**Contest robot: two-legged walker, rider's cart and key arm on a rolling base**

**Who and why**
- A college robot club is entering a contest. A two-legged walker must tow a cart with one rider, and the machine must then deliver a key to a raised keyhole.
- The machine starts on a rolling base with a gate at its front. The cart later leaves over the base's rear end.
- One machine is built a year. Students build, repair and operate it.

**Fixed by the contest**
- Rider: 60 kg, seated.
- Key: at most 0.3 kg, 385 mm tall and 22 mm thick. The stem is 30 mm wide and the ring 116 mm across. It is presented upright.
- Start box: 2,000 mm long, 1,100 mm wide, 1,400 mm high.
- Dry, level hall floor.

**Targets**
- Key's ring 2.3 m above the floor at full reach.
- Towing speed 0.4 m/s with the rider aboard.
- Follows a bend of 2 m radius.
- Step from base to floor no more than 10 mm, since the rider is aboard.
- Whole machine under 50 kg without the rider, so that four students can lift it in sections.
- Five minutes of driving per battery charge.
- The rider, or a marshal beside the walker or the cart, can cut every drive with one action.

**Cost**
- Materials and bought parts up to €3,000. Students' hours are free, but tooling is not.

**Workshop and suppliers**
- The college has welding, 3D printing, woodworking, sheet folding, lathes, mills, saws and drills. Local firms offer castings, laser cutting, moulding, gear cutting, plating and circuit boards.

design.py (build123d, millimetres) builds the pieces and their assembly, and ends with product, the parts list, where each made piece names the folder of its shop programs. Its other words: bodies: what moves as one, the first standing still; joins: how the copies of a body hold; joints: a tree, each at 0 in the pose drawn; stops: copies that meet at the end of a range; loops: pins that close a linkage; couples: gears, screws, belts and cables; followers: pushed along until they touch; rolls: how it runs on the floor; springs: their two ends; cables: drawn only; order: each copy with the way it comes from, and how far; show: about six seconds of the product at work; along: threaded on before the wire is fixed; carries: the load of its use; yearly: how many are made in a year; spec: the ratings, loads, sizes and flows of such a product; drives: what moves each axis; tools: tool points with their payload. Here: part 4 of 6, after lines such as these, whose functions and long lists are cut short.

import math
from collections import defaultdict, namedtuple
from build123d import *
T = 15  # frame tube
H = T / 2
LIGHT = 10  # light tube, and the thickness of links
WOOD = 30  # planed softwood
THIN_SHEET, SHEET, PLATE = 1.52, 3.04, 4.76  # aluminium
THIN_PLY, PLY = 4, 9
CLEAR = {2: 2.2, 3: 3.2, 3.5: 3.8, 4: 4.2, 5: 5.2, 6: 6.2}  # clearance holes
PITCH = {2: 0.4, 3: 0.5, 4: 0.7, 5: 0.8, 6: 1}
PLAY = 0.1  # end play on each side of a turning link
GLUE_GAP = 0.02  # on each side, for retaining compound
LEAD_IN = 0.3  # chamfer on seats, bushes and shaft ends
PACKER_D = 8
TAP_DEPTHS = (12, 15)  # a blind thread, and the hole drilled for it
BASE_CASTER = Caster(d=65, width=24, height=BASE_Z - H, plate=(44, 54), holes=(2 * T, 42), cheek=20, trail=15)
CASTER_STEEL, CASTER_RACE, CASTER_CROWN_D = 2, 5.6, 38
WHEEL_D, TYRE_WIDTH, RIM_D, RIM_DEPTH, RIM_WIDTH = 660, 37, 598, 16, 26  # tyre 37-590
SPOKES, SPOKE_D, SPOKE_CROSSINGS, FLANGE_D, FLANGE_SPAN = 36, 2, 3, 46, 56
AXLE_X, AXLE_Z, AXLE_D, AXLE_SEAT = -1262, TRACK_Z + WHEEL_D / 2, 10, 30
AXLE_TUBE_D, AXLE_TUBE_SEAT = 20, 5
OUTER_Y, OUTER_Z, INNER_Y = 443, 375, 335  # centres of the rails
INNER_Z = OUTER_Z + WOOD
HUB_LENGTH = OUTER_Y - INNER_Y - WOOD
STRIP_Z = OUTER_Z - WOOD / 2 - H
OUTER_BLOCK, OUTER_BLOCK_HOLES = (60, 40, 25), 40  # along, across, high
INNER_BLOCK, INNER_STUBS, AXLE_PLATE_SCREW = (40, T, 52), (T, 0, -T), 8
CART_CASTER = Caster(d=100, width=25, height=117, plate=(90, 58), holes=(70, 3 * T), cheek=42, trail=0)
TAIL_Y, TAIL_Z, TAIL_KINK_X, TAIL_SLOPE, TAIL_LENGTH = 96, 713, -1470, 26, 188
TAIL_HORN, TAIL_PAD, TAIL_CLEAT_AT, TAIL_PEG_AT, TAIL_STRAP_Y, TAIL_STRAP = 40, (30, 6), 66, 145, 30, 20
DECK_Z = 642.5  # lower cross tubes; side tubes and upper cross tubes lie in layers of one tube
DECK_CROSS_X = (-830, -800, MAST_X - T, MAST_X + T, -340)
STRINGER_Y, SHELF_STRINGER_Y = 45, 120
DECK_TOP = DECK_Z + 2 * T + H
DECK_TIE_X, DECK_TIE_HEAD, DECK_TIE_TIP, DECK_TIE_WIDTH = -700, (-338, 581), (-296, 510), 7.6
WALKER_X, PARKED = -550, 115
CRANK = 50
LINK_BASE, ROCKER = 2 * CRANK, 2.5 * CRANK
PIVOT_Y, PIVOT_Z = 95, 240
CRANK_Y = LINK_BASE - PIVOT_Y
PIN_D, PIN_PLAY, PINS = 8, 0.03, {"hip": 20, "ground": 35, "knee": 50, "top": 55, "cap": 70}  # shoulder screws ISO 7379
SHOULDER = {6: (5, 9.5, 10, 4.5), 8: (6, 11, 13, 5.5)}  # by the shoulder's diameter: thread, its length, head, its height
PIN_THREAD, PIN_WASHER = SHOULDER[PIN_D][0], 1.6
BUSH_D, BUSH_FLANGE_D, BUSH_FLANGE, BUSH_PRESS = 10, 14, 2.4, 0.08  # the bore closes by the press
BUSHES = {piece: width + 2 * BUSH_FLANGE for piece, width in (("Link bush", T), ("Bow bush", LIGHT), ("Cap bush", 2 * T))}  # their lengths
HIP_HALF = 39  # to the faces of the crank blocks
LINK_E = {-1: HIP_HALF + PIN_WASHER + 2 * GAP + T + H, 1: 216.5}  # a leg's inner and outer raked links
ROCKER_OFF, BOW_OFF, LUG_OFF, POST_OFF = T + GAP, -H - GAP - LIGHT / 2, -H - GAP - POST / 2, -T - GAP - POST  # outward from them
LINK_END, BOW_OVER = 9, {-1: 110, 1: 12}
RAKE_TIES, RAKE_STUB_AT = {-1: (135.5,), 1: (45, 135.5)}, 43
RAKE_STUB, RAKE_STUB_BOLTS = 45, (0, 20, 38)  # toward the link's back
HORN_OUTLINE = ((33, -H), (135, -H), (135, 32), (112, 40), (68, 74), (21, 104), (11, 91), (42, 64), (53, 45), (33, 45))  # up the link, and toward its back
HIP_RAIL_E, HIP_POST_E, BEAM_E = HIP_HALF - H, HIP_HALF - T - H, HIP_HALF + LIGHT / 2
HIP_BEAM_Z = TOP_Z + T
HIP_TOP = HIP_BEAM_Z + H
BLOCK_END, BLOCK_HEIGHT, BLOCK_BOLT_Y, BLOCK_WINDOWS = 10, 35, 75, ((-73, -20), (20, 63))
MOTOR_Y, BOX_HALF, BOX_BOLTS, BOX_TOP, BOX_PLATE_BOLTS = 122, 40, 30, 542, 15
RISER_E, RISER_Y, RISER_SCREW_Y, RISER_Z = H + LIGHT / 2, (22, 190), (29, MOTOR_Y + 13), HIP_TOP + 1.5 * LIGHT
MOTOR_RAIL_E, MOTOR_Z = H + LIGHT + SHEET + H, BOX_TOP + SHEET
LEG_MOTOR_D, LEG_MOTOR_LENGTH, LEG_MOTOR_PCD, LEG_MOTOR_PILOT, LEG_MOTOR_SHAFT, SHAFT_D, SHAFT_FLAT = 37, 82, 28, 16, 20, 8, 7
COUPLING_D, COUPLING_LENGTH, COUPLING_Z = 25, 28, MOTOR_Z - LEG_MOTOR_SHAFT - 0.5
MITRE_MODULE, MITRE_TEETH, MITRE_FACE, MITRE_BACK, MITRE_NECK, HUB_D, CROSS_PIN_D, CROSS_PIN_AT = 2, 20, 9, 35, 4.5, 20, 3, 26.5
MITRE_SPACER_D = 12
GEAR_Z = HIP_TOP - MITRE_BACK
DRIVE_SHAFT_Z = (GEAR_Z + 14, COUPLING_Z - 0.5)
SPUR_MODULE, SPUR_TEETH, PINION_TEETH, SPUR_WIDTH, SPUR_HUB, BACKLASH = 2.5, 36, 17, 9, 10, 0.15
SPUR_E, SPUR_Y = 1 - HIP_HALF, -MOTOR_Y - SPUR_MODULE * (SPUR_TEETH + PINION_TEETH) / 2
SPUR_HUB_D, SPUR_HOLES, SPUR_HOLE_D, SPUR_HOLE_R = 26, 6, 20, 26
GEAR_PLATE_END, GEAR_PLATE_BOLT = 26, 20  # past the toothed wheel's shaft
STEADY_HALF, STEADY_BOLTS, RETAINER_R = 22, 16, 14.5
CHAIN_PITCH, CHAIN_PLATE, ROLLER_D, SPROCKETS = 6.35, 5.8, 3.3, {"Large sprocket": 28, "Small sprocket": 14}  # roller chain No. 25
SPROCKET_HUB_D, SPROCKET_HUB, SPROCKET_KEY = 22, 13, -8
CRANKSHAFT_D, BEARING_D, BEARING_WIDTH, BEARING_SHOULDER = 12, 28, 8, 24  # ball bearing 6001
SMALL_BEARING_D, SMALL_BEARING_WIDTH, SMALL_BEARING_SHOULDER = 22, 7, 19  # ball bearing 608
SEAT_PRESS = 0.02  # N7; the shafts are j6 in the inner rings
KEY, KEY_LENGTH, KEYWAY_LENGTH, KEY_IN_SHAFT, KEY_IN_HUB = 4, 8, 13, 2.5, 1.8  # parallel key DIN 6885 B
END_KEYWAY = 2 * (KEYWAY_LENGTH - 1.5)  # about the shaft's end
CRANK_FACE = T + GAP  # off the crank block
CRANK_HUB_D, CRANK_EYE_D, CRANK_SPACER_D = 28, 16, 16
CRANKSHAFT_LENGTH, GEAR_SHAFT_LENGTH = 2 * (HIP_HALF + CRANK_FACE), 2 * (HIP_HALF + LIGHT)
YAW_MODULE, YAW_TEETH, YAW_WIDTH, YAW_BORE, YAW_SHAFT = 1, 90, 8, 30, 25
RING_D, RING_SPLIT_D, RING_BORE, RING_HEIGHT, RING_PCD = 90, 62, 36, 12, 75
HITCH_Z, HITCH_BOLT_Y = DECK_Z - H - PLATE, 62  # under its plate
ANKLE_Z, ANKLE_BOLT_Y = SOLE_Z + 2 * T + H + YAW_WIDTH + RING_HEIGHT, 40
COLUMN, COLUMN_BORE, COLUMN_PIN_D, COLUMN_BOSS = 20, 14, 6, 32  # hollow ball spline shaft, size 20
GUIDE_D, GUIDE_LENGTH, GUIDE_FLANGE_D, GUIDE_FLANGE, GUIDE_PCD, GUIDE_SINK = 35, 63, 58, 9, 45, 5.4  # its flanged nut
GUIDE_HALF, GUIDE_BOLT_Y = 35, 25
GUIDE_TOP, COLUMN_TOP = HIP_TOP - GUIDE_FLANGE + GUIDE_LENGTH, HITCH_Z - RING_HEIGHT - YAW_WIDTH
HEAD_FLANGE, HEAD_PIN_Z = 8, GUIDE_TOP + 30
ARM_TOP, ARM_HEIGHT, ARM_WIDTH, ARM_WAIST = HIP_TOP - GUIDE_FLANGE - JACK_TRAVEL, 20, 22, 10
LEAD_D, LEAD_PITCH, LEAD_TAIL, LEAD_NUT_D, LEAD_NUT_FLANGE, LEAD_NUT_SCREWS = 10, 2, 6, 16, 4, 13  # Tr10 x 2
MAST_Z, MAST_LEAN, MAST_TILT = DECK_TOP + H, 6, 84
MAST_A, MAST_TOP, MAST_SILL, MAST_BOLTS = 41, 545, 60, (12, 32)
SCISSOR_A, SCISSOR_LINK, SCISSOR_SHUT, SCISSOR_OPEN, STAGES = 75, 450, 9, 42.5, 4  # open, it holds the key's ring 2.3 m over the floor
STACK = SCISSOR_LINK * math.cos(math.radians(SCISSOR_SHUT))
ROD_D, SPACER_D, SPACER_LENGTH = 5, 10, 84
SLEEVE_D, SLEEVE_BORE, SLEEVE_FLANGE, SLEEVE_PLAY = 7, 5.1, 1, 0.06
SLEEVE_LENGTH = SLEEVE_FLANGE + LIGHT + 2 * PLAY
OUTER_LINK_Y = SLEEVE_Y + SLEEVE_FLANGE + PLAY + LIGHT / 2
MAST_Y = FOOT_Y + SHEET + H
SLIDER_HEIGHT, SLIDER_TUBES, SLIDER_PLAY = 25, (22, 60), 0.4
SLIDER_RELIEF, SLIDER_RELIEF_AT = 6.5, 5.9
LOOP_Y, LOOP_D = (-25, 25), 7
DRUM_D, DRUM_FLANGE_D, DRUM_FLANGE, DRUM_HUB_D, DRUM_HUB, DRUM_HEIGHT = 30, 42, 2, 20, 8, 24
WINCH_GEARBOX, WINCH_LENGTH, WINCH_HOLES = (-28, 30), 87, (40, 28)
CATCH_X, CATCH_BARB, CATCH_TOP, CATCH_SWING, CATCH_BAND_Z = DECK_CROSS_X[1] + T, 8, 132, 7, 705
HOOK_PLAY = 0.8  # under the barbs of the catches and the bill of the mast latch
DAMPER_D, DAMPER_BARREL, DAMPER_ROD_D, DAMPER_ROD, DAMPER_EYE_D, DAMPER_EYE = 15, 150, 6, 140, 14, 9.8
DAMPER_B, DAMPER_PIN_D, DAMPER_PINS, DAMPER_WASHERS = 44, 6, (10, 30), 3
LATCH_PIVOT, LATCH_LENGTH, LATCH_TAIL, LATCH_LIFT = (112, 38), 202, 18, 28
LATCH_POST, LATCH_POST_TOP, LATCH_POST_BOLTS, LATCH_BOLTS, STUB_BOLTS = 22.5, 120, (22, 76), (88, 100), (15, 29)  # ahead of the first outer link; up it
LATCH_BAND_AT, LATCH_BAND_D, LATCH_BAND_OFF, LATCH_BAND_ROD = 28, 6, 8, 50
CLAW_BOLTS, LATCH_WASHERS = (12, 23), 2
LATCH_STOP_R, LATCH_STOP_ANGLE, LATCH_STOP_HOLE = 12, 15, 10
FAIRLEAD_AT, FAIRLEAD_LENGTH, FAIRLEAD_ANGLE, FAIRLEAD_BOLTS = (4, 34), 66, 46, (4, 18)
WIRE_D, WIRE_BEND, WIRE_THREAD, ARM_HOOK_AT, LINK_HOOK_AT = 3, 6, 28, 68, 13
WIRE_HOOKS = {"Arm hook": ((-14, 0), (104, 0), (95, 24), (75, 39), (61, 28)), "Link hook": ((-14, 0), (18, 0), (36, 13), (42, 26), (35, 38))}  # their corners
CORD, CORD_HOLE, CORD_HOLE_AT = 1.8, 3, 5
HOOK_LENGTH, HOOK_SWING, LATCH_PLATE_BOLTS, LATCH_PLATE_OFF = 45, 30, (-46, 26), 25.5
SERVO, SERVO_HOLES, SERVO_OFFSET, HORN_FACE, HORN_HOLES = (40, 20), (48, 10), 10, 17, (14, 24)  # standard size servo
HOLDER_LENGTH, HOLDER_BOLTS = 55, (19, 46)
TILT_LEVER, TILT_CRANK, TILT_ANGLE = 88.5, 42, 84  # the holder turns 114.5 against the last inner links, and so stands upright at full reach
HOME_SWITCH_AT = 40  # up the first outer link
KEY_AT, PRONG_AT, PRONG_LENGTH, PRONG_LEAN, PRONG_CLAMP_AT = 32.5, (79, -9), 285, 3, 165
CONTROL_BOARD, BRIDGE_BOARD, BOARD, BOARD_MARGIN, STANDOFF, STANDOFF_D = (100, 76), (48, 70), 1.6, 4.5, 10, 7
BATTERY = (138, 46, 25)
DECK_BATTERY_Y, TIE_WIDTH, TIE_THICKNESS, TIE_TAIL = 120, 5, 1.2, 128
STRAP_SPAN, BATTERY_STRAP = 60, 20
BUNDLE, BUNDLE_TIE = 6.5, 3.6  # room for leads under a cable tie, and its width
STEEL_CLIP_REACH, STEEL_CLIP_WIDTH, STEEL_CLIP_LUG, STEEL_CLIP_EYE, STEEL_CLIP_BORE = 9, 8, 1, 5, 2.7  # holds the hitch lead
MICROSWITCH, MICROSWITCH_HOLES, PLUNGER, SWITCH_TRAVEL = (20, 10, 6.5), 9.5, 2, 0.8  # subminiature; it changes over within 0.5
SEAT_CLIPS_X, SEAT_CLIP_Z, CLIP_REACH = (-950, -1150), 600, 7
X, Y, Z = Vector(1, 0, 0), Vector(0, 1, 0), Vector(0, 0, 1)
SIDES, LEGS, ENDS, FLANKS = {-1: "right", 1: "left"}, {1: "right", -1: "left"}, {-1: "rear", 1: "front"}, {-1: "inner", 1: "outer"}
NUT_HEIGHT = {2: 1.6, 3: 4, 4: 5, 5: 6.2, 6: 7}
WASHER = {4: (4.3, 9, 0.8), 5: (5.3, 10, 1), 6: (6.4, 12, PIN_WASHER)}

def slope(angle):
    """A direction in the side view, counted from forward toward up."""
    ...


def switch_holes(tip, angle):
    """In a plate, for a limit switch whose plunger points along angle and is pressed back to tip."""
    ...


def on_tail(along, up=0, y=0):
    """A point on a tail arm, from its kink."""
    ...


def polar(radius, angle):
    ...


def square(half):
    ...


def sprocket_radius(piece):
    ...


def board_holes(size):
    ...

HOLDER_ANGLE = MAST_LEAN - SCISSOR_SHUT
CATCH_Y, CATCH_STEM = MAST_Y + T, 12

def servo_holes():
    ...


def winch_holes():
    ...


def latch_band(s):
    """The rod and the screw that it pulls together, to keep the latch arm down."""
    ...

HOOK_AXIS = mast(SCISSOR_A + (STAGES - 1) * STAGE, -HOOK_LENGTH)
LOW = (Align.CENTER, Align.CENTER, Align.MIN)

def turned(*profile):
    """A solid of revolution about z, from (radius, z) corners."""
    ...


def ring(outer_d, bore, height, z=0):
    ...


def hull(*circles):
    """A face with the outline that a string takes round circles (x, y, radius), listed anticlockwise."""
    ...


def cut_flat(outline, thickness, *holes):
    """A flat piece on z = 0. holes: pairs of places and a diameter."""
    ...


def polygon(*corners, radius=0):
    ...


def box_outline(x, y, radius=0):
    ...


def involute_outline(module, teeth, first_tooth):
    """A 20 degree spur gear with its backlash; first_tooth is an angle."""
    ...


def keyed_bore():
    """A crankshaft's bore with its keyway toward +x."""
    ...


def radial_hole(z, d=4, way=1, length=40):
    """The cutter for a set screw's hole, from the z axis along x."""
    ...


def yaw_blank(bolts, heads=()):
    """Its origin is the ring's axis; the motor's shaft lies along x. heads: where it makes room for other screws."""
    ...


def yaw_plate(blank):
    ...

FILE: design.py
def hitch_blank():
    return yaw_blank(*([(x - WALKER_X, s * y) for x in DECK_CROSS_X[2:4] for s in SIDES] for y in (HITCH_BOLT_Y, STRINGER_Y)))


def ankle_blank():
    half = (LINK_E[1] - LINK_E[-1]) / 2 + POST_OFF + H + LIGHT / 2
    return yaw_blank([(s * ANKLE_BOLT_Y, i * half) for s in ENDS for i in FLANKS])


def make_hitch_plate():
    """Under the deck's mid tubes."""
    return yaw_plate(hitch_blank())


def make_ankle_plate():
    """Under the left leg's sills."""
    return yaw_plate(ankle_blank())


def make_motor_plate():
    """The lid of a motor's box."""
    half = MOTOR_RAIL_E + H + 1
    bolts = [(k * MOTOR_RAIL_E, s * BOX_PLATE_BOLTS) for k in LEGS for s in ENDS]
    return cut_flat(box_outline((-half, half), (-BOX_HALF, BOX_HALF), 2), SHEET, (bolts, CLEAR[4]), (square(LEG_MOTOR_PCD / math.sqrt(8)), CLEAR[3]),
                    ([(0, 0)], LEG_MOTOR_PILOT + 0.3))


def make_motor_cheek():
    """A side of a motor's box; its origin is the middle of its top edge."""
    bolts = [(s * BOX_BOLTS, z - BOX_TOP) for s in ENDS for z in (RISER_Z, BOX_TOP - H)]
    return cut_flat(box_outline((-BOX_HALF, BOX_HALF), (RISER_Z - LIGHT / 2 - BOX_TOP, 0), 1), SHEET, (bolts, CLEAR[4]))


def make_axle_plate():
    """Ties the axle's stubs to the inner post; its origin is under the post's face."""
    outline = box_outline((-WOOD / 2, WOOD / 2), (-T, WOOD), 2)
    return cut_flat(outline, SHEET, ([(0, -H)], CLEAR[4]), ([(0, WOOD - AXLE_PLATE_SCREW)], CLEAR[3.5]))


def make_rake_horn():
    """A gusset under a raked link's stubs; its finger guards the gap between the two links. Its origin is the knee."""
    bolts = [(RAKE_STUB_AT, -at) for at in RAKE_STUB_BOLTS] + [(ROCKER, -RAKE_STUB_BOLTS[1])]
    return cut_flat(polygon(*((along, -back) for along, back in HORN_OUTLINE[::-1]), radius=2), THIN_SHEET, (bolts, CLEAR[4]), ([(ROCKER, 0)], BUSH_D + 0.4))


def make_winch_plate():
    half = WINCH_HOLES[0] / 2
    bolts = [(k * half, s * STRINGER_Y) for k in (-1, 1) for s in SIDES]
    return cut_flat(box_outline((-half - 10, half + 10), (-STRINGER_Y - H, STRINGER_Y + H), 3), SHEET, (bolts + winch_holes(), CLEAR[4]), ([(0, 0)], 10))


def make_mast_foot():
    """Its origin is the mast's hinge. The left one's finger carries the scissor's home switch."""
    holes = switch_holes(X * SCISSOR_A + Vector(-H, HOME_SWITCH_AT).rotate(Axis.Z, -SCISSOR_SHUT), -SCISSOR_SHUT)
    with BuildSketch() as outline:
        add(hull((0, 0, 7), (SCISSOR_A, 0, 8), (MAST_A, MAST_BOLTS[1], 7)))
        add(hull((SCISSOR_A - T, LIGHT, 5), (holes[1].X, holes[1].Y, 5)))
    return cut_flat(outline.sketch, SHEET, ([(0, 0), (SCISSOR_A, 0)], CLEAR[ROD_D]), ([(MAST_A, b) for b in MAST_BOLTS], CLEAR[4]), (holes, CLEAR[2]))


def make_latch_gusset():
    """Carries the latch arm's pivot, which is its origin, and the arm's stop."""
    along, forward = LATCH_PIVOT
    post, stop = LATCH_POST - forward, polar(LATCH_STOP_R, LATCH_STOP_ANGLE - HOLDER_ANGLE)
    low, top = LATCH_BOLTS[0] - along - 6, LATCH_POST_TOP - along + 1
    outline = polygon((post - 5, low), (post + 5, low), (stop.X + 5, -2), (stop.X + 5, top), (post - 5, top), radius=2)
    return cut_flat(outline, SHEET, ([stop, *((post, at - along) for at in LATCH_BOLTS)], CLEAR[3]), ([(0, 0)], CLEAR[ROD_D]))

def make_stub_gusset():
    """Joins the raked stub, whose root is its origin, to the latch post."""
    along, forward = FAIRLEAD_AT
    post, angle = LATCH_POST - forward, FAIRLEAD_ANGLE - HOLDER_ANGLE
    bolts, top = [polar(at, angle) for at in FAIRLEAD_BOLTS], STUB_BOLTS[1] - along + 7
    outline = polygon((post - 5, -along), (2.5, -along), bolts[1] + polar(H, angle - 45), bolts[1] + polar(H, angle + 45), (post + 5, top), (post - 5, top), radius=2)
    return cut_flat(outline, SHEET, ([*bolts, *((post, at - along) for at in STUB_BOLTS)], CLEAR[3]))


def make_latch_claw():
    """Drops in front of the pin on the last outer link, which lifts it by its ramp as the stack shuts."""
    front = CLAW_BOLTS[1] + 6
    outline = polygon((3, H), (3, -H - 9), (7, -H - 9), (front, -H), (front, H), radius=1)
    return cut_flat(outline, SHEET, ([(x, 0) for x in CLAW_BOLTS], CLEAR[3]))


def make_mast_catch():
    """A barbed hook; +x is outward. The falling mast pushes it aside by its ramp."""
    half, barb, heel = CATCH_STEM / 2, MAST_Z + MAST_A + H + HOOK_PLAY - DECK_Z, -H
    outline = polygon((half, -6), (half, CATCH_TOP - 6), (0, CATCH_TOP), (heel - CATCH_BARB, barb + 4), (heel - CATCH_BARB, barb), (-half, barb),
                      (-half, 73), (heel, 70), (heel, 54), (-half, 51), (-half, -6), radius=0.8)
    return cut_flat(outline, SHEET, ([(0, 0)], CLEAR[4]))


def make_mast_latch():
    """Hooks over a bottom spacer of the scissor, straight above its own axis."""
    bill, throat = HOOK_LENGTH + SPACER_D / 2 + HOOK_PLAY, SPACER_D / 2 + 0.5
    outline = polygon((-7, -7), (7, -7), (throat + 11, 26), (throat + 11, bill + 8), (throat + 4, bill + 14), (-5, bill + 3), (-5, bill), (throat, bill),
                      (throat, 37), (-7, 28), radius=1)
    return cut_flat(outline, SHEET, ([(0, up) for up in HORN_HOLES], CLEAR[3]))


def servo_plate(outline, turn, bolts):
    """A plate with a standard servo's window; the servo's case points along the angle turn."""
    with BuildSketch() as blank:
        add(outline)
        with Locations(Rot(0, 0, turn) * Pos(SERVO_OFFSET, 0)):
            Rectangle(SERVO[0] + 0.6, SERVO[1] + 0.6, mode=Mode.SUBTRACT)
    return cut_flat(blank.sketch, SHEET, ([hole.rotate(Axis.Z, turn) for hole in servo_holes()], CLEAR[3]), (bolts, CLEAR[4]))


def make_latch_servo_plate():
    rear, front = LATCH_PLATE_BOLTS
    return servo_plate(box_outline((rear - 6, front + 6), (-14, 14), 3), 180, [(x, DECK_TOP - H - HOOK_AXIS.Z) for x in LATCH_PLATE_BOLTS])


def make_key_servo_plate():
    rear, level = HOLDER_BOLTS[0] - PRONG_AT[0] - H, -PRONG_AT[1]
    outline = polygon((rear, level - H), (-16, level - H), (-16, -20), (16, -20), (16, 40), (-16, 40), (-26, level + H), (rear, level + H), radius=2)
    return servo_plate(outline, 90, [(forward - PRONG_AT[0], level) for forward in HOLDER_BOLTS])


def make_holder_gusset():
    """The crank that the tilt link turns; its origin is the holder's pivot."""
    high = polar(TILT_CRANK, TILT_ANGLE)
    outline = hull(*((x, 0, 7) for x in HOLDER_BOLTS), (high.X, high.Y, 7))
    return cut_flat(outline, SHEET, ([(x, 0) for x in HOLDER_BOLTS], CLEAR[4]), ([high], CLEAR[ROD_D]))


# ---- Milled
def make_outer_axle_block():
    """Its origin is on the axle, at the face toward the hub."""
    length, width, height = OUTER_BLOCK
    top = STRIP_Z - H - AXLE_Z
    with BuildPart() as block:
        with Locations((0, width / 2, top - height)):
            Box(length, width, height, align=LOW)
        with Locations(Plane.XZ):
            CounterSinkHole(AXLE_D / 2, AXLE_D / 2 + LEAD_IN, AXLE_SEAT, 90)
        with Locations((0, WOOD / 2, top)), GridLocations(OUTER_BLOCK_HOLES, T, 2, 2):
            Hole(2, height)
    return block.part


def make_inner_axle_block():
    """Its origin is on the axle, at the face that takes the axle tube."""
    length, width, height = INNER_BLOCK
    top = INNER_Z - WOOD / 2 - T - AXLE_Z
    with BuildPart() as block:
        with Locations((0, width / 2, top - height)):
            Box(length, width, height, align=LOW)
        with Locations(Plane.XZ):
            Hole(AXLE_TUBE_D / 2 + PLAY, AXLE_TUBE_SEAT)
        with Locations(Plane((0, width, 0), z_dir=Y)):
            CounterSinkHole(AXLE_D / 2, AXLE_D / 2 + LEAD_IN, width, 90)
        with Locations(*((x, width / 2, top) for x in INNER_STUBS[::2])):
            for d, depth in zip((4, 4 - PITCH[4]), TAP_DEPTHS):
                Hole(d / 2, depth)
    return block.part


def bearing_seat(d, width, shoulder):
    """Its cutter, from z = 0 down through a block."""
    seat = (d - SEAT_PRESS) / 2
    return turned((0, 0), (seat + LEAD_IN, 0), (seat, -LEAD_IN), (seat, -width), (shoulder / 2, -width), (shoulder / 2, -T), (0, -T))


def crank_block_pivots():
    return [(s * PIVOT_Y - CRANK_Y, 0) for s in ENDS]


def make_crank_block():
    """Holds a crankshaft's bearing, which is its origin, and two ground pivots."""
    ends = [x + s * BLOCK_END for (x, _), s in zip(crank_block_pivots(), ENDS)]
    with BuildPart() as block:
        with BuildSketch():
            add(box_outline(ends, (-BLOCK_HEIGHT / 2, BLOCK_HEIGHT / 2)))
            for window in BLOCK_WINDOWS:
                add(box_outline(window, (6 - BLOCK_HEIGHT / 2, BLOCK_HEIGHT / 2 - 6), 5), mode=Mode.SUBTRACT)
        extrude(amount=-T)
        add(bearing_seat(BEARING_D, BEARING_WIDTH, BEARING_SHOULDER), mode=Mode.SUBTRACT)
        with Locations(*crank_block_pivots()):
            Hole(PIN_THREAD / 2, T)
        with Locations(*(Plane((s * BLOCK_BOLT_Y - CRANK_Y, BLOCK_HEIGHT / 2, -H), z_dir=Y) for s in ENDS)):
            Hole(CLEAR[4] / 2, BLOCK_HEIGHT)
    return block.part


def gear_plate_bolts():
    return [-GEAR_PLATE_BOLT, *(-MOTOR_Y - SPUR_Y + s * STEADY_BOLTS for s in ENDS)]


def make_gear_plate():
    """Hangs under a beam. Its origin is the toothed wheel's bearing; the pinion's lies along x."""
    centres, half = -MOTOR_Y - SPUR_Y, HIP_BEAM_Z - H - GEAR_Z
    with BuildPart() as block:
        extrude(box_outline((-GEAR_PLATE_END, centres + STEADY_HALF), (-half, half)), amount=LIGHT, dir=-Z)
        add(bearing_seat(BEARING_D, BEARING_WIDTH, BEARING_SHOULDER), mode=Mode.SUBTRACT)
        add(Pos(centres, 0) * bearing_seat(SMALL_BEARING_D, SMALL_BEARING_WIDTH, SMALL_BEARING_SHOULDER), mode=Mode.SUBTRACT)
        with Locations(*(Plane((x, half, -LIGHT / 2), z_dir=Y) for x in gear_plate_bolts())):
            Hole(CLEAR[4] / 2, 2 * half)
    return block.part


def steady_holes():
    """Bolts to the beams; tapped holes for the bearing's retainers and the risers."""
    return ([(k * BEAM_E, s * STEADY_BOLTS) for k in LEGS for s in ENDS],
            [spot for k in LEGS for spot in ((k * RETAINER_R, 0), (k * RISER_E, RISER_SCREW_Y[1] - MOTOR_Y))])


def make_shaft_steady():
    """Lies across the beams. Its bearing goes in from below, and takes the thrust of the mitre gear or of the jack."""
    bolts, threads = steady_holes()
    with BuildPart() as block:
        add(cut_flat(box_outline((-HIP_HALF - LIGHT, HIP_HALF + LIGHT), (-STEADY_HALF, STEADY_HALF)), LIGHT, (bolts, CLEAR[4]), (threads, 4)))
        add(Rot(180, 0, 0) * bearing_seat(SMALL_BEARING_D, SMALL_BEARING_WIDTH, SMALL_BEARING_SHOULDER), mode=Mode.SUBTRACT)
    return block.part


def guide_block_holes():
    """Bolts to the beams; tapped holes for the risers."""
    return ([(k * e, s * y) for k in LEGS for s in ENDS] for e, y in ((BEAM_E, GUIDE_BOLT_Y), (RISER_E, RISER_SCREW_Y[0])))


def make_guide_block():
    """Lies across the beams, and is tapped for the flange of the ball spline's nut."""
    bolts, threads = guide_block_holes()
    return cut_flat(Rectangle(2 * (HIP_HALF + LIGHT), 2 * GUIDE_HALF), LIGHT, (bolts, CLEAR[4]), (threads, 4), (square(GUIDE_PCD / math.sqrt(8)), 5), ([(0, 0)], GUIDE_D + PLAY))


def make_jack_arm():
    """Pinned on the column's foot; the jack's nut sits in its end."""
    boss, half, waist, reach = COLUMN_BOSS / 2, ARM_WIDTH / 2, ARM_WAIST / 2, LEAD_NUT_SCREWS + 6
    side = [(MOTOR_Y + reach, half), (MOTOR_Y - reach, half), (MOTOR_Y - reach - 2 * (half - waist), waist), (boss + 2 * (boss - waist), waist), (boss, boss), (-boss, boss)]
    with BuildPart() as arm:
        add(cut_flat(polygon(*side, *((x, -y) for x, y in side[::-1]), radius=8), ARM_HEIGHT, ([(0, 0)], COLUMN), ([(MOTOR_Y, 0)], LEAD_NUT_D + PLAY), ([(MOTOR_Y + s * LEAD_NUT_SCREWS, 0) for s in ENDS], CLEAR[4])))
        with Locations(Plane((0, boss, ARM_HEIGHT / 2), z_dir=Y)):
            Hole(COLUMN_PIN_D / 2, COLUMN_BOSS)
    return arm.part


def make_crank():
    """Keyed to the shaft; its eye is tapped for a shoulder screw."""
    with BuildPart() as part:
        with BuildSketch():
            add(hull((0, 0, CRANK_HUB_D / 2), (CRANK, 0, CRANK_EYE_D / 2)))
            add(keyed_bore(), rotation=180, mode=Mode.SUBTRACT)
            with Locations((CRANK, 0)):
                Circle(PIN_THREAD / 2, mode=Mode.SUBTRACT)
        extrude(amount=LIGHT)
        add(radial_hole(LIGHT / 2, way=-1), mode=Mode.SUBTRACT)
    return part.part


def keyed_shaft(length, keyways):
    """keyways: side, middle and length of each."""
    floor = CRANKSHAFT_D / 2 - KEY_IN_SHAFT
    with BuildPart() as shaft:
        Cylinder(CRANKSHAFT_D / 2, length)
        chamfer(shaft.edges().filter_by(GeomType.CIRCLE), LEAD_IN)
        for way, z, keyway_length in keyways:
            with BuildSketch(Plane((way * floor, 0, z), x_dir=Z, z_dir=X * way)):
                SlotOverall(keyway_length, KEY)
            extrude(amount=KEY, mode=Mode.SUBTRACT)
    return shaft.part


def crankshaft_keyways():
    """Those at the ends run out, and set the cranks half a turn apart."""
    return [(1, SPROCKET_KEY, KEYWAY_LENGTH)] + [(way, -way * CRANKSHAFT_LENGTH / 2, END_KEYWAY) for way in (1, -1)]


def wheel_shaft_keyways():
    return [(1, z, KEYWAY_LENGTH) for z in (SPROCKET_KEY, SPUR_E + SPUR_WIDTH + SPUR_HUB / 2)]


def make_crankshaft():
    return keyed_shaft(CRANKSHAFT_LENGTH, crankshaft_keyways())


def make_wheel_shaft():
    return keyed_shaft(GEAR_SHAFT_LENGTH, wheel_shaft_keyways())


def pinned_shaft(start, end, pins):
    with BuildPart() as shaft:
        add(turned((0, start), (SHAFT_D / 2, start), (SHAFT_D / 2, end), (0, end)))
        with Locations(*(Plane((SHAFT_D / 2, 0, z), z_dir=X) for z in pins)):
            Hole(CROSS_PIN_D / 2, SHAFT_D)
    return shaft.part


PINNED_SHAFTS = {"Drive shaft": (0, DRIVE_SHAFT_Z[1] - DRIVE_SHAFT_Z[0], [GEAR_Z + CROSS_PIN_AT - DRIVE_SHAFT_Z[0]]),
                 "Pinion shaft": (-GEAR_SHAFT_LENGTH / 2, GEAR_SHAFT_LENGTH / 2, [SPUR_E + SPUR_WIDTH + SPUR_HUB / 2, CROSS_PIN_AT])}  # ends, and cross holes


def make_drive_shaft():
    """A mitre gear is pinned to its foot; the coupling clamps its top."""
    return pinned_shaft(*PINNED_SHAFTS["Drive shaft"])


def make_pinion_shaft():
    """The other mitre gear and the spur pinion are pinned to it."""
    return pinned_shaft(*PINNED_SHAFTS["Pinion shaft"])


def make_slider():
    """Acetal; its origin is on the mast tube's axis, and its lug takes the scissor's moving pivot."""
    rear, front, lug = SLIDER_TUBES[0] - H - MAST_A, SLIDER_TUBES[1] + H - MAST_A, SCISSOR_A + LINK_END - MAST_A
    inside = OUTER_LINK_Y - LIGHT / 2 - MAST_Y
    with BuildPart() as block:
        with BuildSketch() as plan:
            Polygon((rear, inside), (lug, inside), (lug, inside + LIGHT), (front - 3, inside + LIGHT), (front - 3, T), (rear, T), align=None)
            fillet(plan.vertices().filter_by(lambda v: abs(v.X - front + 3) < 1e-3 and v.Y < 0), 3.5)
            Rectangle(T + SLIDER_PLAY, T + SLIDER_PLAY, mode=Mode.SUBTRACT)
            with Locations(*square(SLIDER_RELIEF_AT)):
                Circle(SLIDER_RELIEF / 2, mode=Mode.SUBTRACT)
            with Locations(*((a - MAST_A, 0) for a in SLIDER_TUBES)):
                Circle(CLEAR[4] / 2, mode=Mode.SUBTRACT)
        extrude(amount=SLIDER_HEIGHT)
        with Locations(Plane((SCISSOR_A - MAST_A, inside, SLIDER_HEIGHT / 2), z_dir=-Y)):
            Hole(SLEEVE_D / 2, LIGHT)
    return block.part


# ---- Turned
def flanged(bore, d, flange_d, flange, length):
    return turned((bore / 2, 0), (flange_d / 2, 0), (flange_d / 2, flange), (d / 2, flange), (d / 2, length - LEAD_IN), (d / 2 - LEAD_IN, length), (bore / 2, length))


def acetal_bush(piece):
    return flanged(PIN_D + PLAY, BUSH_D + BUSH_PRESS, BUSH_FLANGE_D, BUSH_FLANGE, BUSHES[piece])


def make_link_bush():
    return acetal_bush("Link bush")


def make_bow_bush():
    return acetal_bush("Bow bush")


def make_cap_bush():
    return acetal_bush("Cap bush")


def make_pivot_sleeve():
    """Brass. The rod's nuts clamp it, and a link turns on it with end play."""
    return flanged(SLEEVE_BORE, SLEEVE_D - SLEEVE_PLAY, SPACER_D, SLEEVE_FLANGE, SLEEVE_LENGTH)


def make_crank_spacer():
    return ring(CRANK_SPACER_D, CRANKSHAFT_D + PLAY, CRANK_FACE - LIGHT)


def make_mitre_spacer():
    """On the pinion shaft; it leads the mitre gear's thrust into the bearing's inner ring."""
    return ring(MITRE_SPACER_D, SHAFT_D + PLAY, GEAR_SHAFT_LENGTH / 2 - SMALL_BEARING_WIDTH - MITRE_BACK)


def make_column_head():
    """Pressed and pinned on the column; its flange is screwed to the hitch's slewing ring, and its foot is the jack's upper stop."""
    high, bore = COLUMN_TOP - GUIDE_TOP, (COLUMN - SEAT_PRESS) / 2
    with BuildPart() as head:
        add(turned((bore, 0), (COLUMN_BOSS / 2, 0), (COLUMN_BOSS / 2, high - HEAD_FLANGE), (GUIDE_FLANGE_D / 2, high - HEAD_FLANGE), (GUIDE_FLANGE_D / 2, high), (bore, high)))
        with Locations(*(spot + Z * high for spot in square(GUIDE_PCD / math.sqrt(8)))):
            Hole(CLEAR[5] / 2, HEAD_FLANGE)
        with Locations(Plane((COLUMN_BOSS / 2, 0, HEAD_PIN_Z - GUIDE_TOP), z_dir=X)):
            Hole(COLUMN_PIN_D / 2, COLUMN_BOSS)
    return head.part


def make_winch_drum():
    flange, core, hub, barrel = DRUM_FLANGE_D / 2, DRUM_D / 2, DRUM_HUB_D / 2, (DRUM_HUB + DRUM_FLANGE, DRUM_HEIGHT - DRUM_FLANGE)
    with BuildPart() as drum:
        add(turned((SHAFT_D / 2, 0), (hub, 0), (hub, DRUM_HUB), (flange, DRUM_HUB), (flange, barrel[0]), (core, barrel[0]), (core, barrel[1]), (flange, barrel[1]),
                   (flange, DRUM_HEIGHT), (SHAFT_D / 2, DRUM_HEIGHT)))
        add(radial_hole(DRUM_HUB / 2), mode=Mode.SUBTRACT)
        with Locations((core + CORD_HOLE, 0, DRUM_HEIGHT)):
            Hole(CORD_HOLE / 2, DRUM_FLANGE)  # the cord's knot lies over this hole
    return drum.part


def spur_holes():
    return [polar(SPUR_HOLE_R, 360 * (k + 0.5) / SPUR_HOLES) for k in range(SPUR_HOLES)]


def make_toothed_wheel():
    """Lightened by six holes, and keyed to its shaft."""
    with BuildPart() as wheel:
        add(cut_flat(involute_outline(SPUR_MODULE, SPUR_TEETH, 180 / SPUR_TEETH), SPUR_WIDTH, (spur_holes(), SPUR_HOLE_D)))
        Cylinder(SPUR_HUB_D / 2, SPUR_WIDTH + SPUR_HUB, align=LOW)
        extrude(keyed_bore(), amount=SPUR_WIDTH + SPUR_HUB, mode=Mode.SUBTRACT)
        add(radial_hole(SPUR_WIDTH + SPUR_HUB / 2), mode=Mode.SUBTRACT)
    return wheel.part


def make_spur_pinion():
    with BuildPart() as pinion:
        extrude(involute_outline(SPUR_MODULE, PINION_TEETH, 90), amount=SPUR_WIDTH, dir=Z)
        Cylinder(HUB_D / 2, SPUR_WIDTH + SPUR_HUB, align=LOW)
        with Locations((0, 0, SPUR_WIDTH + SPUR_HUB)):
            CounterSinkHole(SHAFT_D / 2, SHAFT_D / 2 + LEAD_IN, counter_sink_angle=90)
        with Locations(Plane((HUB_D / 2, 0, SPUR_WIDTH + SPUR_HUB / 2), z_dir=X)):
            Hole(CROSS_PIN_D / 2, HUB_D)
    return pinion.part


def make_yaw_wheel():
    return cut_flat(involute_outline(YAW_MODULE, YAW_TEETH, 180 / YAW_TEETH), YAW_WIDTH, ([(0, 0)], YAW_BORE), (square(GUIDE_PCD / math.sqrt(8)), CLEAR[5]))


def make_yaw_pinion():
    """It slips on the motor's shaft, whose flat drives it; retaining compound keeps it there."""
    with BuildSketch() as bore:
        Circle(SHAFT_D / 2 + GLUE_GAP)
        with Locations((-SHAFT_FLAT - GLUE_GAP, 0)):
            Rectangle(SHAFT_D, SHAFT_D, mode=Mode.SUBTRACT)
    with BuildPart() as pinion:
        extrude(involute_outline(YAW_MODULE, PINION_TEETH, 180 / PINION_TEETH), amount=YAW_WIDTH, dir=Z)
        extrude(bore.sketch, amount=YAW_WIDTH, mode=Mode.SUBTRACT)
    return pinion.part


# ---- Bent wire
def wire(piece):
    with BuildPart() as hook:
        with BuildLine() as path:
            FilletPolyline(*WIRE_HOOKS[piece], radius=WIRE_BEND)
        with BuildSketch(Plane(WIRE_HOOKS[piece][0], z_dir=X)):
            Circle(WIRE_D / 2)
        sweep(path=path.wire())
    return hook.part


def make_arm_hook():
    """Hangs from the right latch arm."""
    return wire("Arm hook")


def make_link_hook():
    """At the foot of the right second link."""
    return wire("Link hook")


# ---- Circuit boards
def make_control_board():
    return cut_flat(Rectangle(*CONTROL_BOARD), BOARD, (board_holes(CONTROL_BOARD), 3.2))


def make_bridge_board():
    return cut_flat(Rectangle(*BRIDGE_BOARD), BOARD, (board_holes(BRIDGE_BOARD), 3.2))


# ======================================================================================================== bought pieces
def shank(d, length):
    return (d / 2, -length + 0.12 * d), (0.38 * d, -length), (0, -length)


def make_pan_screw(d, length):
    head, high = {2: (4, 1.6), 3: (5.6, 2.4), 4: (8, 3.1), 5: (9.5, 3.7)}[d]
    return turned((0, high), (0.3 * head, high), (head / 2, 0.45 * high), (head / 2, 0), (d / 2, 0), *shank(d, length))


def make_cap_screw(d, length):
    return turned((0, d), (0.79 * d, d), (0.875 * d, 0.9 * d), (0.875 * d, 0), (d / 2, 0), *shank(d, length))


def make_countersunk_screw(d, length):
    return turned((0, 0), (1.12 * d, 0), (d / 2, -0.62 * d), *shank(d, length))


def make_wood_screw(d, length):
    return turned((0, 0), (d, 0), (d / 2, -d / 2), (d / 2, 1.2 * d - length), (0.15, -length), (0, -length))


def make_tapping_screw(d, length):
    head, high = 1.9 * d, 0.83 * d
    return turned((0, high), (0.33 * head, high), (head / 2, 0.5 * high), (head / 2, 0), (d / 2, 0), (d / 2, 0.8 * d - length), (0.3, -length), (0, -length))


def make_set_screw(d, length):
    return turned((0, 0), (d / 2, 0), *shank(d, length))


def make_threaded_rod(d, length):
    return turned((0, 0), (d / 2, 0), (d / 2, -length), (0, -length))


def make_nut(d, lock=False):
    flats, high = {2: (4, 1.6), 3: (5.5, 2.4), 4: (7, 3.2), 5: (8, 4.7), 6: (10, 5.2)}[d]
    with BuildPart() as part:
        with BuildSketch():
            RegularPolygon(flats / 2, 6, major_radius=False)
        extrude(amount=high)
        if lock:
            Cylinder(0.45 * flats, NUT_HEIGHT[d], align=LOW)
        Hole(d / 2)
    return part.part


def make_washer(d):
    bore, outside, thickness = WASHER[d]
    return ring(outside, bore, thickness)


def make_dowel(d, length):
    return turned((0, 0), (0.4 * d, 0), (d / 2, 0.1 * d), (d / 2, length - 0.1 * d), (0.4 * d, length), (0, length))


def make_shoulder_screw(d, length):
    (thread, thread_length, head, high), r = SHOULDER[d], (d - PIN_PLAY) / 2
    return turned((0, high), (head / 2, high), (head / 2, 0), (r, 0), (r, -length), (thread / 2, -length), *shank(thread, length + thread_length))


def make_hitch_column():
    """The ball spline's shaft, with a cross hole at each end; its grooves are left out"""
    foot = ARM_TOP - ARM_HEIGHT
    with BuildPart() as shaft:
        add(ring(COLUMN, COLUMN_BORE, COLUMN_TOP - foot))
        with Locations(*(Plane((COLUMN / 2, 0, z), z_dir=X) for z in (ARM_HEIGHT / 2, HEAD_PIN_Z - foot))):
            Hole(COLUMN_PIN_D / 2, COLUMN)
    return shaft.part


def make_lead_screw():
    """Its origin is the shoulder under its journal; the thread is left plain"""
    foot, top = ARM_TOP - ARM_HEIGHT - LEAD_TAIL - HIP_TOP, DRIVE_SHAFT_Z[1] - HIP_TOP
    return turned((0, foot), (LEAD_D / 2, foot), (LEAD_D / 2, 0), (SHAFT_D / 2, 0), (SHAFT_D / 2, top), (0, top))


def lead_nut_holes():
    return [X * s * LEAD_NUT_SCREWS for s in ENDS]


def make_lead_nut():
    reach = LEAD_NUT_SCREWS + 5
    with BuildPart() as part:
        add(cut_flat(box_outline((-reach, reach), (1 - ARM_WIDTH / 2, ARM_WIDTH / 2 - 1), 6), LEAD_NUT_FLANGE, (lead_nut_holes(), 4), ([(0, 0)], LEAD_D + PLAY)))
        add(ring(LEAD_NUT_D, LEAD_D + PLAY, ARM_HEIGHT - 2, 2 - ARM_HEIGHT))
    return part.part


def make_hitch_guide():
    """The ball spline's nut. The hip slides on its balls, which roll under the moment of the tow."""
    with BuildPart() as guide:
        add(ring(GUIDE_D, COLUMN + 0.06, GUIDE_LENGTH, GUIDE_FLANGE - GUIDE_LENGTH))
        add(ring(GUIDE_FLANGE_D, GUIDE_D, GUIDE_FLANGE))
        with Locations(*(spot + Z * GUIDE_FLANGE for spot in square(GUIDE_PCD / math.sqrt(8)))):
            CounterBoreHole(5.5 / 2, 9.5 / 2, GUIDE_SINK, GUIDE_FLANGE)
    return guide.part


def damper_end(way, *profile):
    """An eye about z, and a body of revolution that runs from it along x or against it."""
    with BuildPart() as part:
        Cylinder(DAMPER_EYE_D / 2, DAMPER_EYE)
        add(Rot(0, 90 * way, 0) * turned(*profile))
        Cylinder((DAMPER_PIN_D + PLAY) / 2, DAMPER_EYE, mode=Mode.SUBTRACT)
    return part.part


def make_damper_barrel():
    r, bore = DAMPER_D / 2, DAMPER_ROD_D / 2 + 0.03
    return damper_end(1, (0, 5), (4, 5), (4, 12), (r, 14), (r, DAMPER_BARREL), (bore, DAMPER_BARREL), (bore, 20), (0, 20))


def make_damper_rod():
    return damper_end(-1, (0, 5), (DAMPER_ROD_D / 2, 5), (DAMPER_ROD_D / 2, DAMPER_ROD), (0, DAMPER_ROD))


def make_eye_bolt():
    with BuildPart() as eye:
        add(turned((0, 1.5), (4, 1.5), (4, 0), (2, 0), *shank(4, 21)))
        with Locations(Plane((0, 0, 7), z_dir=Y)):
            Torus(5, 1.75)
    return eye.part


def make_parallel_key():
    with BuildPart() as part:
        Box(KEY_LENGTH, KEY, KEY, align=LOW)
    return part.part


def make_standoff():
    return ring(STANDOFF_D, CLEAR[4], STANDOFF)


def make_packer():
    return ring(PACKER_D, CLEAR[4], T)


def make_bearing_ring(size, inner):
    bore, outside, width = {6001: (CRANKSHAFT_D, BEARING_D, BEARING_WIDTH), 608: (SHAFT_D, SMALL_BEARING_D, SMALL_BEARING_WIDTH)}[size]
    land = bore + 0.32 * (outside - bore)
    return ring(land, bore, width) if inner else ring(outside, land + 0.4, width)


def make_spoked_wheel():
    """Hub shell, spokes laced three across, and rim."""
    rim, bed = RIM_D / 2, RIM_D / 2 - RIM_DEPTH
    half = [(bed, 0), (bed + 2, RIM_WIDTH / 2 - 5), (bed + 6, RIM_WIDTH / 2), (rim, RIM_WIDTH / 2)]
    shell = [(13, 0), (15, FLANGE_SPAN / 2 - 2), (FLANGE_D / 2 + 3, FLANGE_SPAN / 2 - 2), (FLANGE_D / 2 + 3, FLANGE_SPAN / 2 + 2), (16, FLANGE_SPAN / 2 + 2),
             (15, HUB_LENGTH / 2 - 6), (8.6, HUB_LENGTH / 2 - 6)]
    spokes = []
    for k in range(SPOKES):
        angle, side, lead = 360 * k / SPOKES, (-1) ** k, (-1) ** (k // 2)
        start = polar(FLANGE_D / 2, angle + lead * SPOKE_CROSSINGS * 720 / SPOKES) + Z * side * (FLANGE_SPAN / 2 + 1.3 * lead)
        run = polar(bed + 3, angle) - start
        spokes.append(Solid.make_cylinder(SPOKE_D / 2, run.length, Plane(start, z_dir=run)))
    with BuildPart() as wheel:
        for profile in (half, shell):
            add(turned(*((r, -z) for r, z in profile[:0:-1]), *profile))
        add(spokes)
    return wheel.part


def make_tyre():
    with BuildPart() as tyre:
        with BuildSketch(Plane.XZ):
            with Locations(((WHEEL_D - TYRE_WIDTH) / 2, 0)):
                Circle(TYRE_WIDTH / 2)
            Rectangle(RIM_D, 2 * TYRE_WIDTH, mode=Mode.SUBTRACT)
        revolve(axis=Axis.Z)
    return tyre.part


def make_hub_sleeve():
    end, cone = HUB_LENGTH / 2, HUB_LENGTH / 2 - 5.9
    return turned((AXLE_D / 2 + 0.05, -end), (11, -end), (11, -cone), (8.5, -cone), (8.5, cone), (11, cone), (11, end), (AXLE_D / 2 + 0.05, end))


def caster_plate(size):
    holes = [(i * size.holes[0] / 2, j * size.holes[1] / 2) for i in (-1, 1) for j in (-1, 1)]
    return Pos(0, 0, -CASTER_STEEL) * cut_flat(box_outline(*((-side / 2, side / 2) for side in size.plate), 5), CASTER_STEEL, (holes, 4.5))


def make_base_caster_plate():
    """With the swivel's race and its king pin."""
    race, under = PLAY - CASTER_RACE, -CASTER_RACE - CASTER_STEEL - PLAY
    with BuildPart() as mount:
        add(caster_plate(BASE_CASTER))
        add(turned((0, -1), (15, -1), (17, race), (4, race), (4, under), (6, under), (5, under - 2), (0, under - 2)))
    return mount.part


def make_caster_fork(size):
    """Its origin is the middle of the plate's top."""
    axle, inside, top = size.d / 2 - size.height, size.width / 2 + 1.5, -CASTER_RACE * bool(size.trail) - CASTER_STEEL / 2
    head = ring(CASTER_CROWN_D, 8.1, CASTER_STEEL, top - CASTER_STEEL / 2) if size.trail else caster_plate(size)
    with BuildPart() as fork:
        add(head)
        for y in (-inside, inside + CASTER_STEEL):
            extrude(Plane.XZ.offset(-y) * hull((-size.cheek / 2, top, 0.9), (-size.trail, axle, 9), (size.cheek / 2, top, 0.9)), amount=CASTER_STEEL, dir=-Y)
        with Locations(Plane((-size.trail, 0, axle), z_dir=Y)):
            Cylinder(4, 2 * inside + 4)
            with Locations(*((0, 0, k * (inside + CASTER_STEEL + 1.5)) for k in (-1, 1))):
                Cylinder(6, 3)
    return fork.part


def caster_disc(size, radius):
    half = size.width / 2
    side = [(4.1, half + 1.4), (9, half + 1.4), (10, 4), (radius - 7, 4), (radius - 5, half), (radius - 1.5, half), (radius, half - 2)]
    return turned(*((r, -z) for r, z in side), *side[::-1]) if size is BASE_CASTER else turned(*((r, -z) for r, z in side[:-2]), (radius, -half), (radius, half), *side[-3::-1])


def make_base_caster_wheel():
    return caster_disc(BASE_CASTER, BASE_CASTER.d / 2)


def make_cart_caster_wheel():
    return caster_disc(CART_CASTER, 0.39 * CART_CASTER.d)


def make_cart_caster_tread():
    with BuildPart() as part:
        add(ring(CART_CASTER.d, 0.78 * CART_CASTER.d, CART_CASTER.width, -CART_CASTER.width / 2))
        fillet(part.edges().filter_by(GeomType.CIRCLE).group_by(SortBy.RADIUS)[-1], 7)
    return part.part

def make_mitre_gear():
    """A straight bevel gear with its apex at the origin and its hub toward +z."""
    m, hub, back = MITRE_MODULE, HUB_D / 2, MITRE_BACK - MITRE_NECK
    reach = m * MITRE_TEETH / math.sqrt(2)
    along, out, inner = slope(45), slope(-45), 1 - MITRE_FACE / reach
    corners = [(along * reach + out * high) * scale_by for high, scale_by in ((-2 * m, inner), (m, inner), (m, 1), (-2 * m, 1))]
    profile = [(point.X, point.Z) for point in corners]
    # Each gap is that of the spur gear on the back cone, drawn toward the apex.
    base, involute = reach * math.cos(math.radians(20)), lambda angle: math.tan(angle) - angle
    flanks = []
    for high in (-1.25, -0.6, 0, 0.55, 1.1):
        radius = reach + high * m
        angle = (math.pi * m / 2 + 2 * BACKLASH) / (2 * reach) - involute(math.radians(20)) + involute(math.acos(min(base / radius, 1)))
        flanks.append((along * reach + out * (radius * math.cos(angle) - reach), radius * math.sin(angle)))
    section = [point + Y * half for point, half in flanks] + [point - Y * half for point, half in flanks[::-1]]
    gap = Solid.make_loft([Wire.make_polygon([point * k for point in section]) for k in (inner - 0.03, 1.03)], ruled=True)
    with BuildPart() as gear:
        add(turned((SHAFT_D / 2, profile[0][1]), *profile, (hub, profile[-1][1]), (hub, back), (6, back), (6, MITRE_BACK), (SHAFT_D / 2, MITRE_BACK)))
        add([gap.rotate(Axis.Z, 360 * k / MITRE_TEETH) for k in range(MITRE_TEETH)], mode=Mode.SUBTRACT)
        with Locations(Plane((hub, 0, CROSS_PIN_AT), z_dir=X)):
            Hole(CROSS_PIN_D / 2, HUB_D)
    return gear.part


def make_sprocket(piece):
    radius = sprocket_radius(piece)
    with BuildPart() as wheel:
        with BuildSketch(Plane.XY.offset(-1.4)):
            Circle(radius + 1.3)
            with PolarLocations(radius, SPROCKETS[piece], 90):
                add(hull((0, 0, ROLLER_D / 2 + 0.05), (3, 0, 3.1)), mode=Mode.SUBTRACT)
        extrude(amount=2.8)
        add(ring(SPROCKET_HUB_D, CRANKSHAFT_D, SPROCKET_HUB, -SPROCKET_HUB))
        extrude(keyed_bore(), amount=SPROCKET_HUB, both=True, mode=Mode.SUBTRACT)
        add(radial_hole(SPROCKET_KEY), mode=Mode.SUBTRACT)
    return wheel.part


CHAIN_WHEELS = dict(zip(SPROCKETS, (Vector(), Vector(GEAR_Z - PIVOT_Z, CRANK_Y - SPUR_Y))))  # from the crankshaft: up, and rearward


def chain_rollers():
    """Those in the gaps of each sprocket's wrap, and between the wraps two straight runs."""
    span, wraps, rollers = CHAIN_WHEELS["Small sprocket"], [], []
    lean = (sprocket_radius("Large sprocket") - sprocket_radius("Small sprocket")) / span.length
    for (piece, centre), k in zip(CHAIN_WHEELS.items(), (-1, 1)):
        gaps = [polar(1, 90 + 360 * n / SPROCKETS[piece]) for n in range(SPROCKETS[piece])]
        wrapped = [gap for gap in gaps if k * (gap.dot(span.normalized()) - lean) > -math.sin(math.pi / SPROCKETS[piece])]
        wraps.append([centre + gap * sprocket_radius(piece) for gap in sorted(wrapped, key=lambda gap: math.atan2(k * span.cross(gap).Z, k * span.dot(gap)))])
    for wrap, other in (wraps, wraps[::-1]):
        run = other[0] - wrap[-1]
        count = round(run.length / CHAIN_PITCH)
        rollers += wrap + [wrap[-1] + run * n / count for n in range(1, count)]
    return rollers


def make_chain():
    """Rollers between two bands of side plates."""
    outer, inner = (hull(*((centre.X, centre.Y, sprocket_radius(piece) + k * CHAIN_PLATE / 2) for piece, centre in CHAIN_WHEELS.items())) for k in (1, -1))
    with BuildPart() as chain:
        for z in (-3.6, 1.6):
            with BuildSketch(Plane.XY.offset(z)):
                add(outer)
                add(inner, mode=Mode.SUBTRACT)
            extrude(amount=2)
        with Locations(*chain_rollers()):
            Cylinder(ROLLER_D / 2, 3.2)
    return chain.part


def make_coupling():
    """Slit along one side, with a clamp screw of its own at each end."""
    with BuildPart() as part:
        add(ring(COUPLING_D, SHAFT_D, COUPLING_LENGTH))
        Box(COUPLING_D, 1.5, COUPLING_LENGTH, align=(Align.MIN, Align.CENTER, Align.MIN), mode=Mode.SUBTRACT)
        with Locations(*(Plane((8, 4, COUPLING_LENGTH / 2 + k * 8), z_dir=Y) for k in (-1, 1))):
            Cylinder(3.8, COUPLING_D, align=LOW, mode=Mode.SUBTRACT)
            add(make_cap_screw(4, 12))
    return part.part


def motor_shaft(length, flat_length, way, flat_side):
    """An 8 mm shaft with a flat; it starts inside its gearbox."""
    with BuildPart() as shaft:
        add(turned((0, -6 * way), (SHAFT_D / 2, -6 * way), (SHAFT_D / 2, length * way), (0, length * way)))
        with Locations((flat_side * SHAFT_FLAT, 0, length * way)):
            Box(SHAFT_D, SHAFT_D, 2 * flat_length, mode=Mode.SUBTRACT)
    return shaft.part


def make_leg_motor():
    r, can = LEG_MOTOR_D / 2, LEG_MOTOR_D / 2 - 0.6
    with BuildPart() as motor:
        add(turned((0, -2), (LEG_MOTOR_PILOT / 2, -2), (LEG_MOTOR_PILOT / 2, 0), (r, 0), (r, 28), (can, 28), (can, 38), (r, 38), (r, 60), (can, 60),
                   (can, LEG_MOTOR_LENGTH - 4), (6, LEG_MOTOR_LENGTH - 4), (6, LEG_MOTOR_LENGTH), (0, LEG_MOTOR_LENGTH)))
        Hole(SHAFT_D / 2 + 0.03, 6.1)
        with Locations(*square(LEG_MOTOR_PCD / math.sqrt(8))):
            Hole(1.5, 7)
    return motor.part


def make_leg_motor_shaft():
    return motor_shaft(LEG_MOTOR_SHAFT, 15, -1, 1)


def make_yaw_motor_shaft():
    return motor_shaft(YAW_SHAFT, 15, 1, -1)


def make_winch_motor():
    with BuildPart() as motor:
        extrude(box_outline(WINCH_GEARBOX, (-20, 20), 4), amount=-34)
        with Locations(Plane((WINCH_GEARBOX[1], 0, -17), z_dir=X)):
            Cylinder(15.5, WINCH_LENGTH - WINCH_GEARBOX[1], align=LOW)
        Hole(SHAFT_D / 2 + 0.03, 6.1)
        with Locations(*winch_holes()):
            Hole(2, 9)
    return motor.part


def make_winch_shaft():
    return motor_shaft(20, 15, 1, 1)


def make_slewing_ring_outer():
    r = RING_SPLIT_D / 2 + 0.05
    with BuildPart() as part:
        add(turned((r, 0), (RING_D / 2, 0), (RING_D / 2, RING_HEIGHT - 1), (r, RING_HEIGHT - 1), (r, 8.05), (r + 3, 8.05), (r + 3, 3.95), (r, 3.95)))
        with PolarLocations(RING_PCD / 2, 4):
            Hole(2, RING_HEIGHT)
    return part.part


def make_slewing_ring_inner():
    r = RING_SPLIT_D / 2
    with BuildPart() as part:
        add(turned((RING_BORE / 2, 1), (r, 1), (r, 4), (r + 3, 4), (r + 3, 8), (r, 8), (r, RING_HEIGHT), (RING_BORE / 2, RING_HEIGHT)))
        with Locations(*square(GUIDE_PCD / math.sqrt(8))):
            Hole(2.5, RING_HEIGHT)
    return part.part


def make_servo():
    """Its origin is on the output's axis, under the lugs."""
    with BuildPart() as case:
        with Locations((SERVO_OFFSET, 0, -27)):
            Box(*SERVO, 36, align=LOW)
        with Locations((SERVO_OFFSET, 0, 0)):
            Box(SERVO_HOLES[0] + 7, SERVO[1] - 2, 2.5, align=LOW)
        with Locations(*servo_holes()):
            Hole(1.7, 3)
        with Locations((0, 0, 9)):
            Hole(3.03, 5.1)
    return case.part


def make_servo_horn():
    with BuildPart() as horn:
        add(turned((0, 4), (3, 4), (3, HORN_FACE - 4), (0, HORN_FACE - 4)))
        add(Pos(0, 0, HORN_FACE - 4) * cut_flat(hull((0, 0, 7), (HORN_HOLES[1], 0, 4)), 4, ([(x, 0) for x in HORN_HOLES], 3)))
    return horn.part


def make_limit_switch():
    with BuildPart() as switch:
        Box(*MICROSWITCH, align=LOW)
        with Locations((0, MICROSWITCH[1] / 2, MICROSWITCH[2] / 2)):
            Box(3.1, 4 * PLUNGER, 3.1, mode=Mode.SUBTRACT)
        with Locations((0, -2)), GridLocations(MICROSWITCH_HOLES, 0, 2, 1):
            Hole(1.1)
    return switch.part


def make_switch_plunger():
    with BuildPart() as plunger:
        with Locations((0, MICROSWITCH[1] / 2, MICROSWITCH[2] / 2)):
            Box(3, 2 * PLUNGER, 3)
    return plunger.part


def make_photo_sensor():
    """Its origin is the hole in its lug."""
    with BuildPart() as sensor:
        with Locations((-14, 0)):
            Box(12, T - 1, T + 7, align=LOW)
        with Locations((-4, 0)):
            Box(18, 10, 4, align=LOW)
        Hole(CLEAR[4] / 2)
    return sensor.part


def make_battery():
    with BuildPart() as pack:
        Box(*BATTERY, align=LOW)
        fillet(pack.edges().filter_by(Axis.X), 3)
    return pack.part


def band(corners, width, tail=None):
    """A thin closed band round a convex outline. tail: the root, bow and tip of a cable tie's loose end."""
    with BuildPart() as part:
        with BuildSketch(Plane.XY.offset(-width / 2)):
            add(hull(*((x, y, TIE_THICKNESS) for x, y in corners)))
            if tail:
                SlotArc(Edge.make_three_point_arc(*tail), TIE_THICKNESS)
                with Locations(tail[0]):
                    Rectangle(width, width)
            Polygon(*corners, align=None, mode=Mode.SUBTRACT)
        extrude(amount=width)
    return part.part


def make_deck_tie():
    """A large cable tie, left hanging round the right side of the deck."""
    side, top, sill = -INNER_Y - T, DECK_Z + T + H, DECK_Z - T - H
    head, tip = Vector(DECK_TIE_HEAD), Vector(DECK_TIE_TIP)
    loop = [(side, top), (side, sill), DECK_TIE_HEAD, (side + 40, sill - 8), (side + 40, sill + 22), (side + T, top)]
    return band(loop, DECK_TIE_WIDTH, (head, (head + tip) / 2 - X * 4, tip))


def make_deck_battery_tie():
    half, top = BATTERY[1] / 2, BATTERY[2]
    return band([(-half, 0), (half, 0), (half, top), (H, top + T), (-H, top + T), (-half, top)], TIE_WIDTH,
                ((-half - 1, 2), (-half - 5, -TIE_TAIL / 2), (-half - 14, -TIE_TAIL)))


def make_battery_strap():
    half = BATTERY[1] / 2
    return band([(-half, -PLY), (half, -PLY), (half, BATTERY[2]), (-half, BATTERY[2])], BATTERY_STRAP)


def make_cable_tie(depth, width=T):
    """Round a frame tube and a bundle of leads on its +x side."""
    half, side = depth / 2, width / 2
    return band([(-half, -side), (half, -side), (half + BUNDLE, 3 - H), (half + BUNDLE, H - 3), (half, side), (-half, side)], BUNDLE_TIE)


def make_tail_strap():
    """Round the peg and the tail's cross tube."""
    peg = [on_tail(TAIL_PEG_AT + along * LIGHT / 2, -H - down * LIGHT) for along, down in ((1, 0), (1, 1), (-1, 1))]
    tube = [(TAIL_KINK_X + i * H, TAIL_Z + T + j * H) for i, j in ((-1, -1), (1, -1), (1, 1))]
    return band([(corner.X, corner.Z) for corner in peg] + tube, TAIL_STRAP)


def make_cable_clip():
    with BuildPart() as clip:
        with Locations((1.5, 0)):
            Box(CLIP_REACH + 4, 8, 2, align=LOW)
        Hole(CLEAR[3.5] / 2)
        with Locations(Plane((CLIP_REACH, 0, 3), z_dir=Y)):
            Cylinder(3, 8)
            Hole(1.6)
    return clip.part


def make_steel_clip():
    with BuildPart() as clip:
        with Locations(((STEEL_CLIP_REACH - STEEL_CLIP_WIDTH / 2) / 2, 0)):
            Box(STEEL_CLIP_REACH + STEEL_CLIP_WIDTH / 2, STEEL_CLIP_WIDTH, STEEL_CLIP_LUG, align=LOW)
        Hole(CLEAR[4] / 2)
        with Locations(Plane((STEEL_CLIP_REACH, 0, STEEL_CLIP_EYE / 2), z_dir=Y)):
            Cylinder(STEEL_CLIP_EYE / 2, STEEL_CLIP_WIDTH)
            Hole(STEEL_CLIP_BORE / 2)
    return clip.part


def make_catch_band():
    hook, edge = -H + NUT_HEIGHT[4] + PLAY, T + CATCH_STEM / 2
    return band([(-H, -H), (H, -H), (H, H), (hook + SHEET, edge), (hook, edge), (-H, H)], 3)


def rubber_loop(d, pin_d, end):
    """Rubber tube, stretched over two pins."""
    r = (pin_d + d) / 2
    path = hull((0, 0, r), (*end, r)).outer_wire()
    with BuildPart() as loop:
        with BuildSketch(Plane(path @ 0, z_dir=path % 0)):
            Circle(d / 2)
        sweep(path=path)
    return loop.part


def make_rubber_loop():
    """On the spacers of a top and a bottom pivot."""
    return rubber_loop(LOOP_D, SPACER_D, (0, STACK))


def make_latch_band():
    start, end = latch_band(1)
    return rubber_loop(LATCH_BAND_D, 3, ((end - start).length, 0))
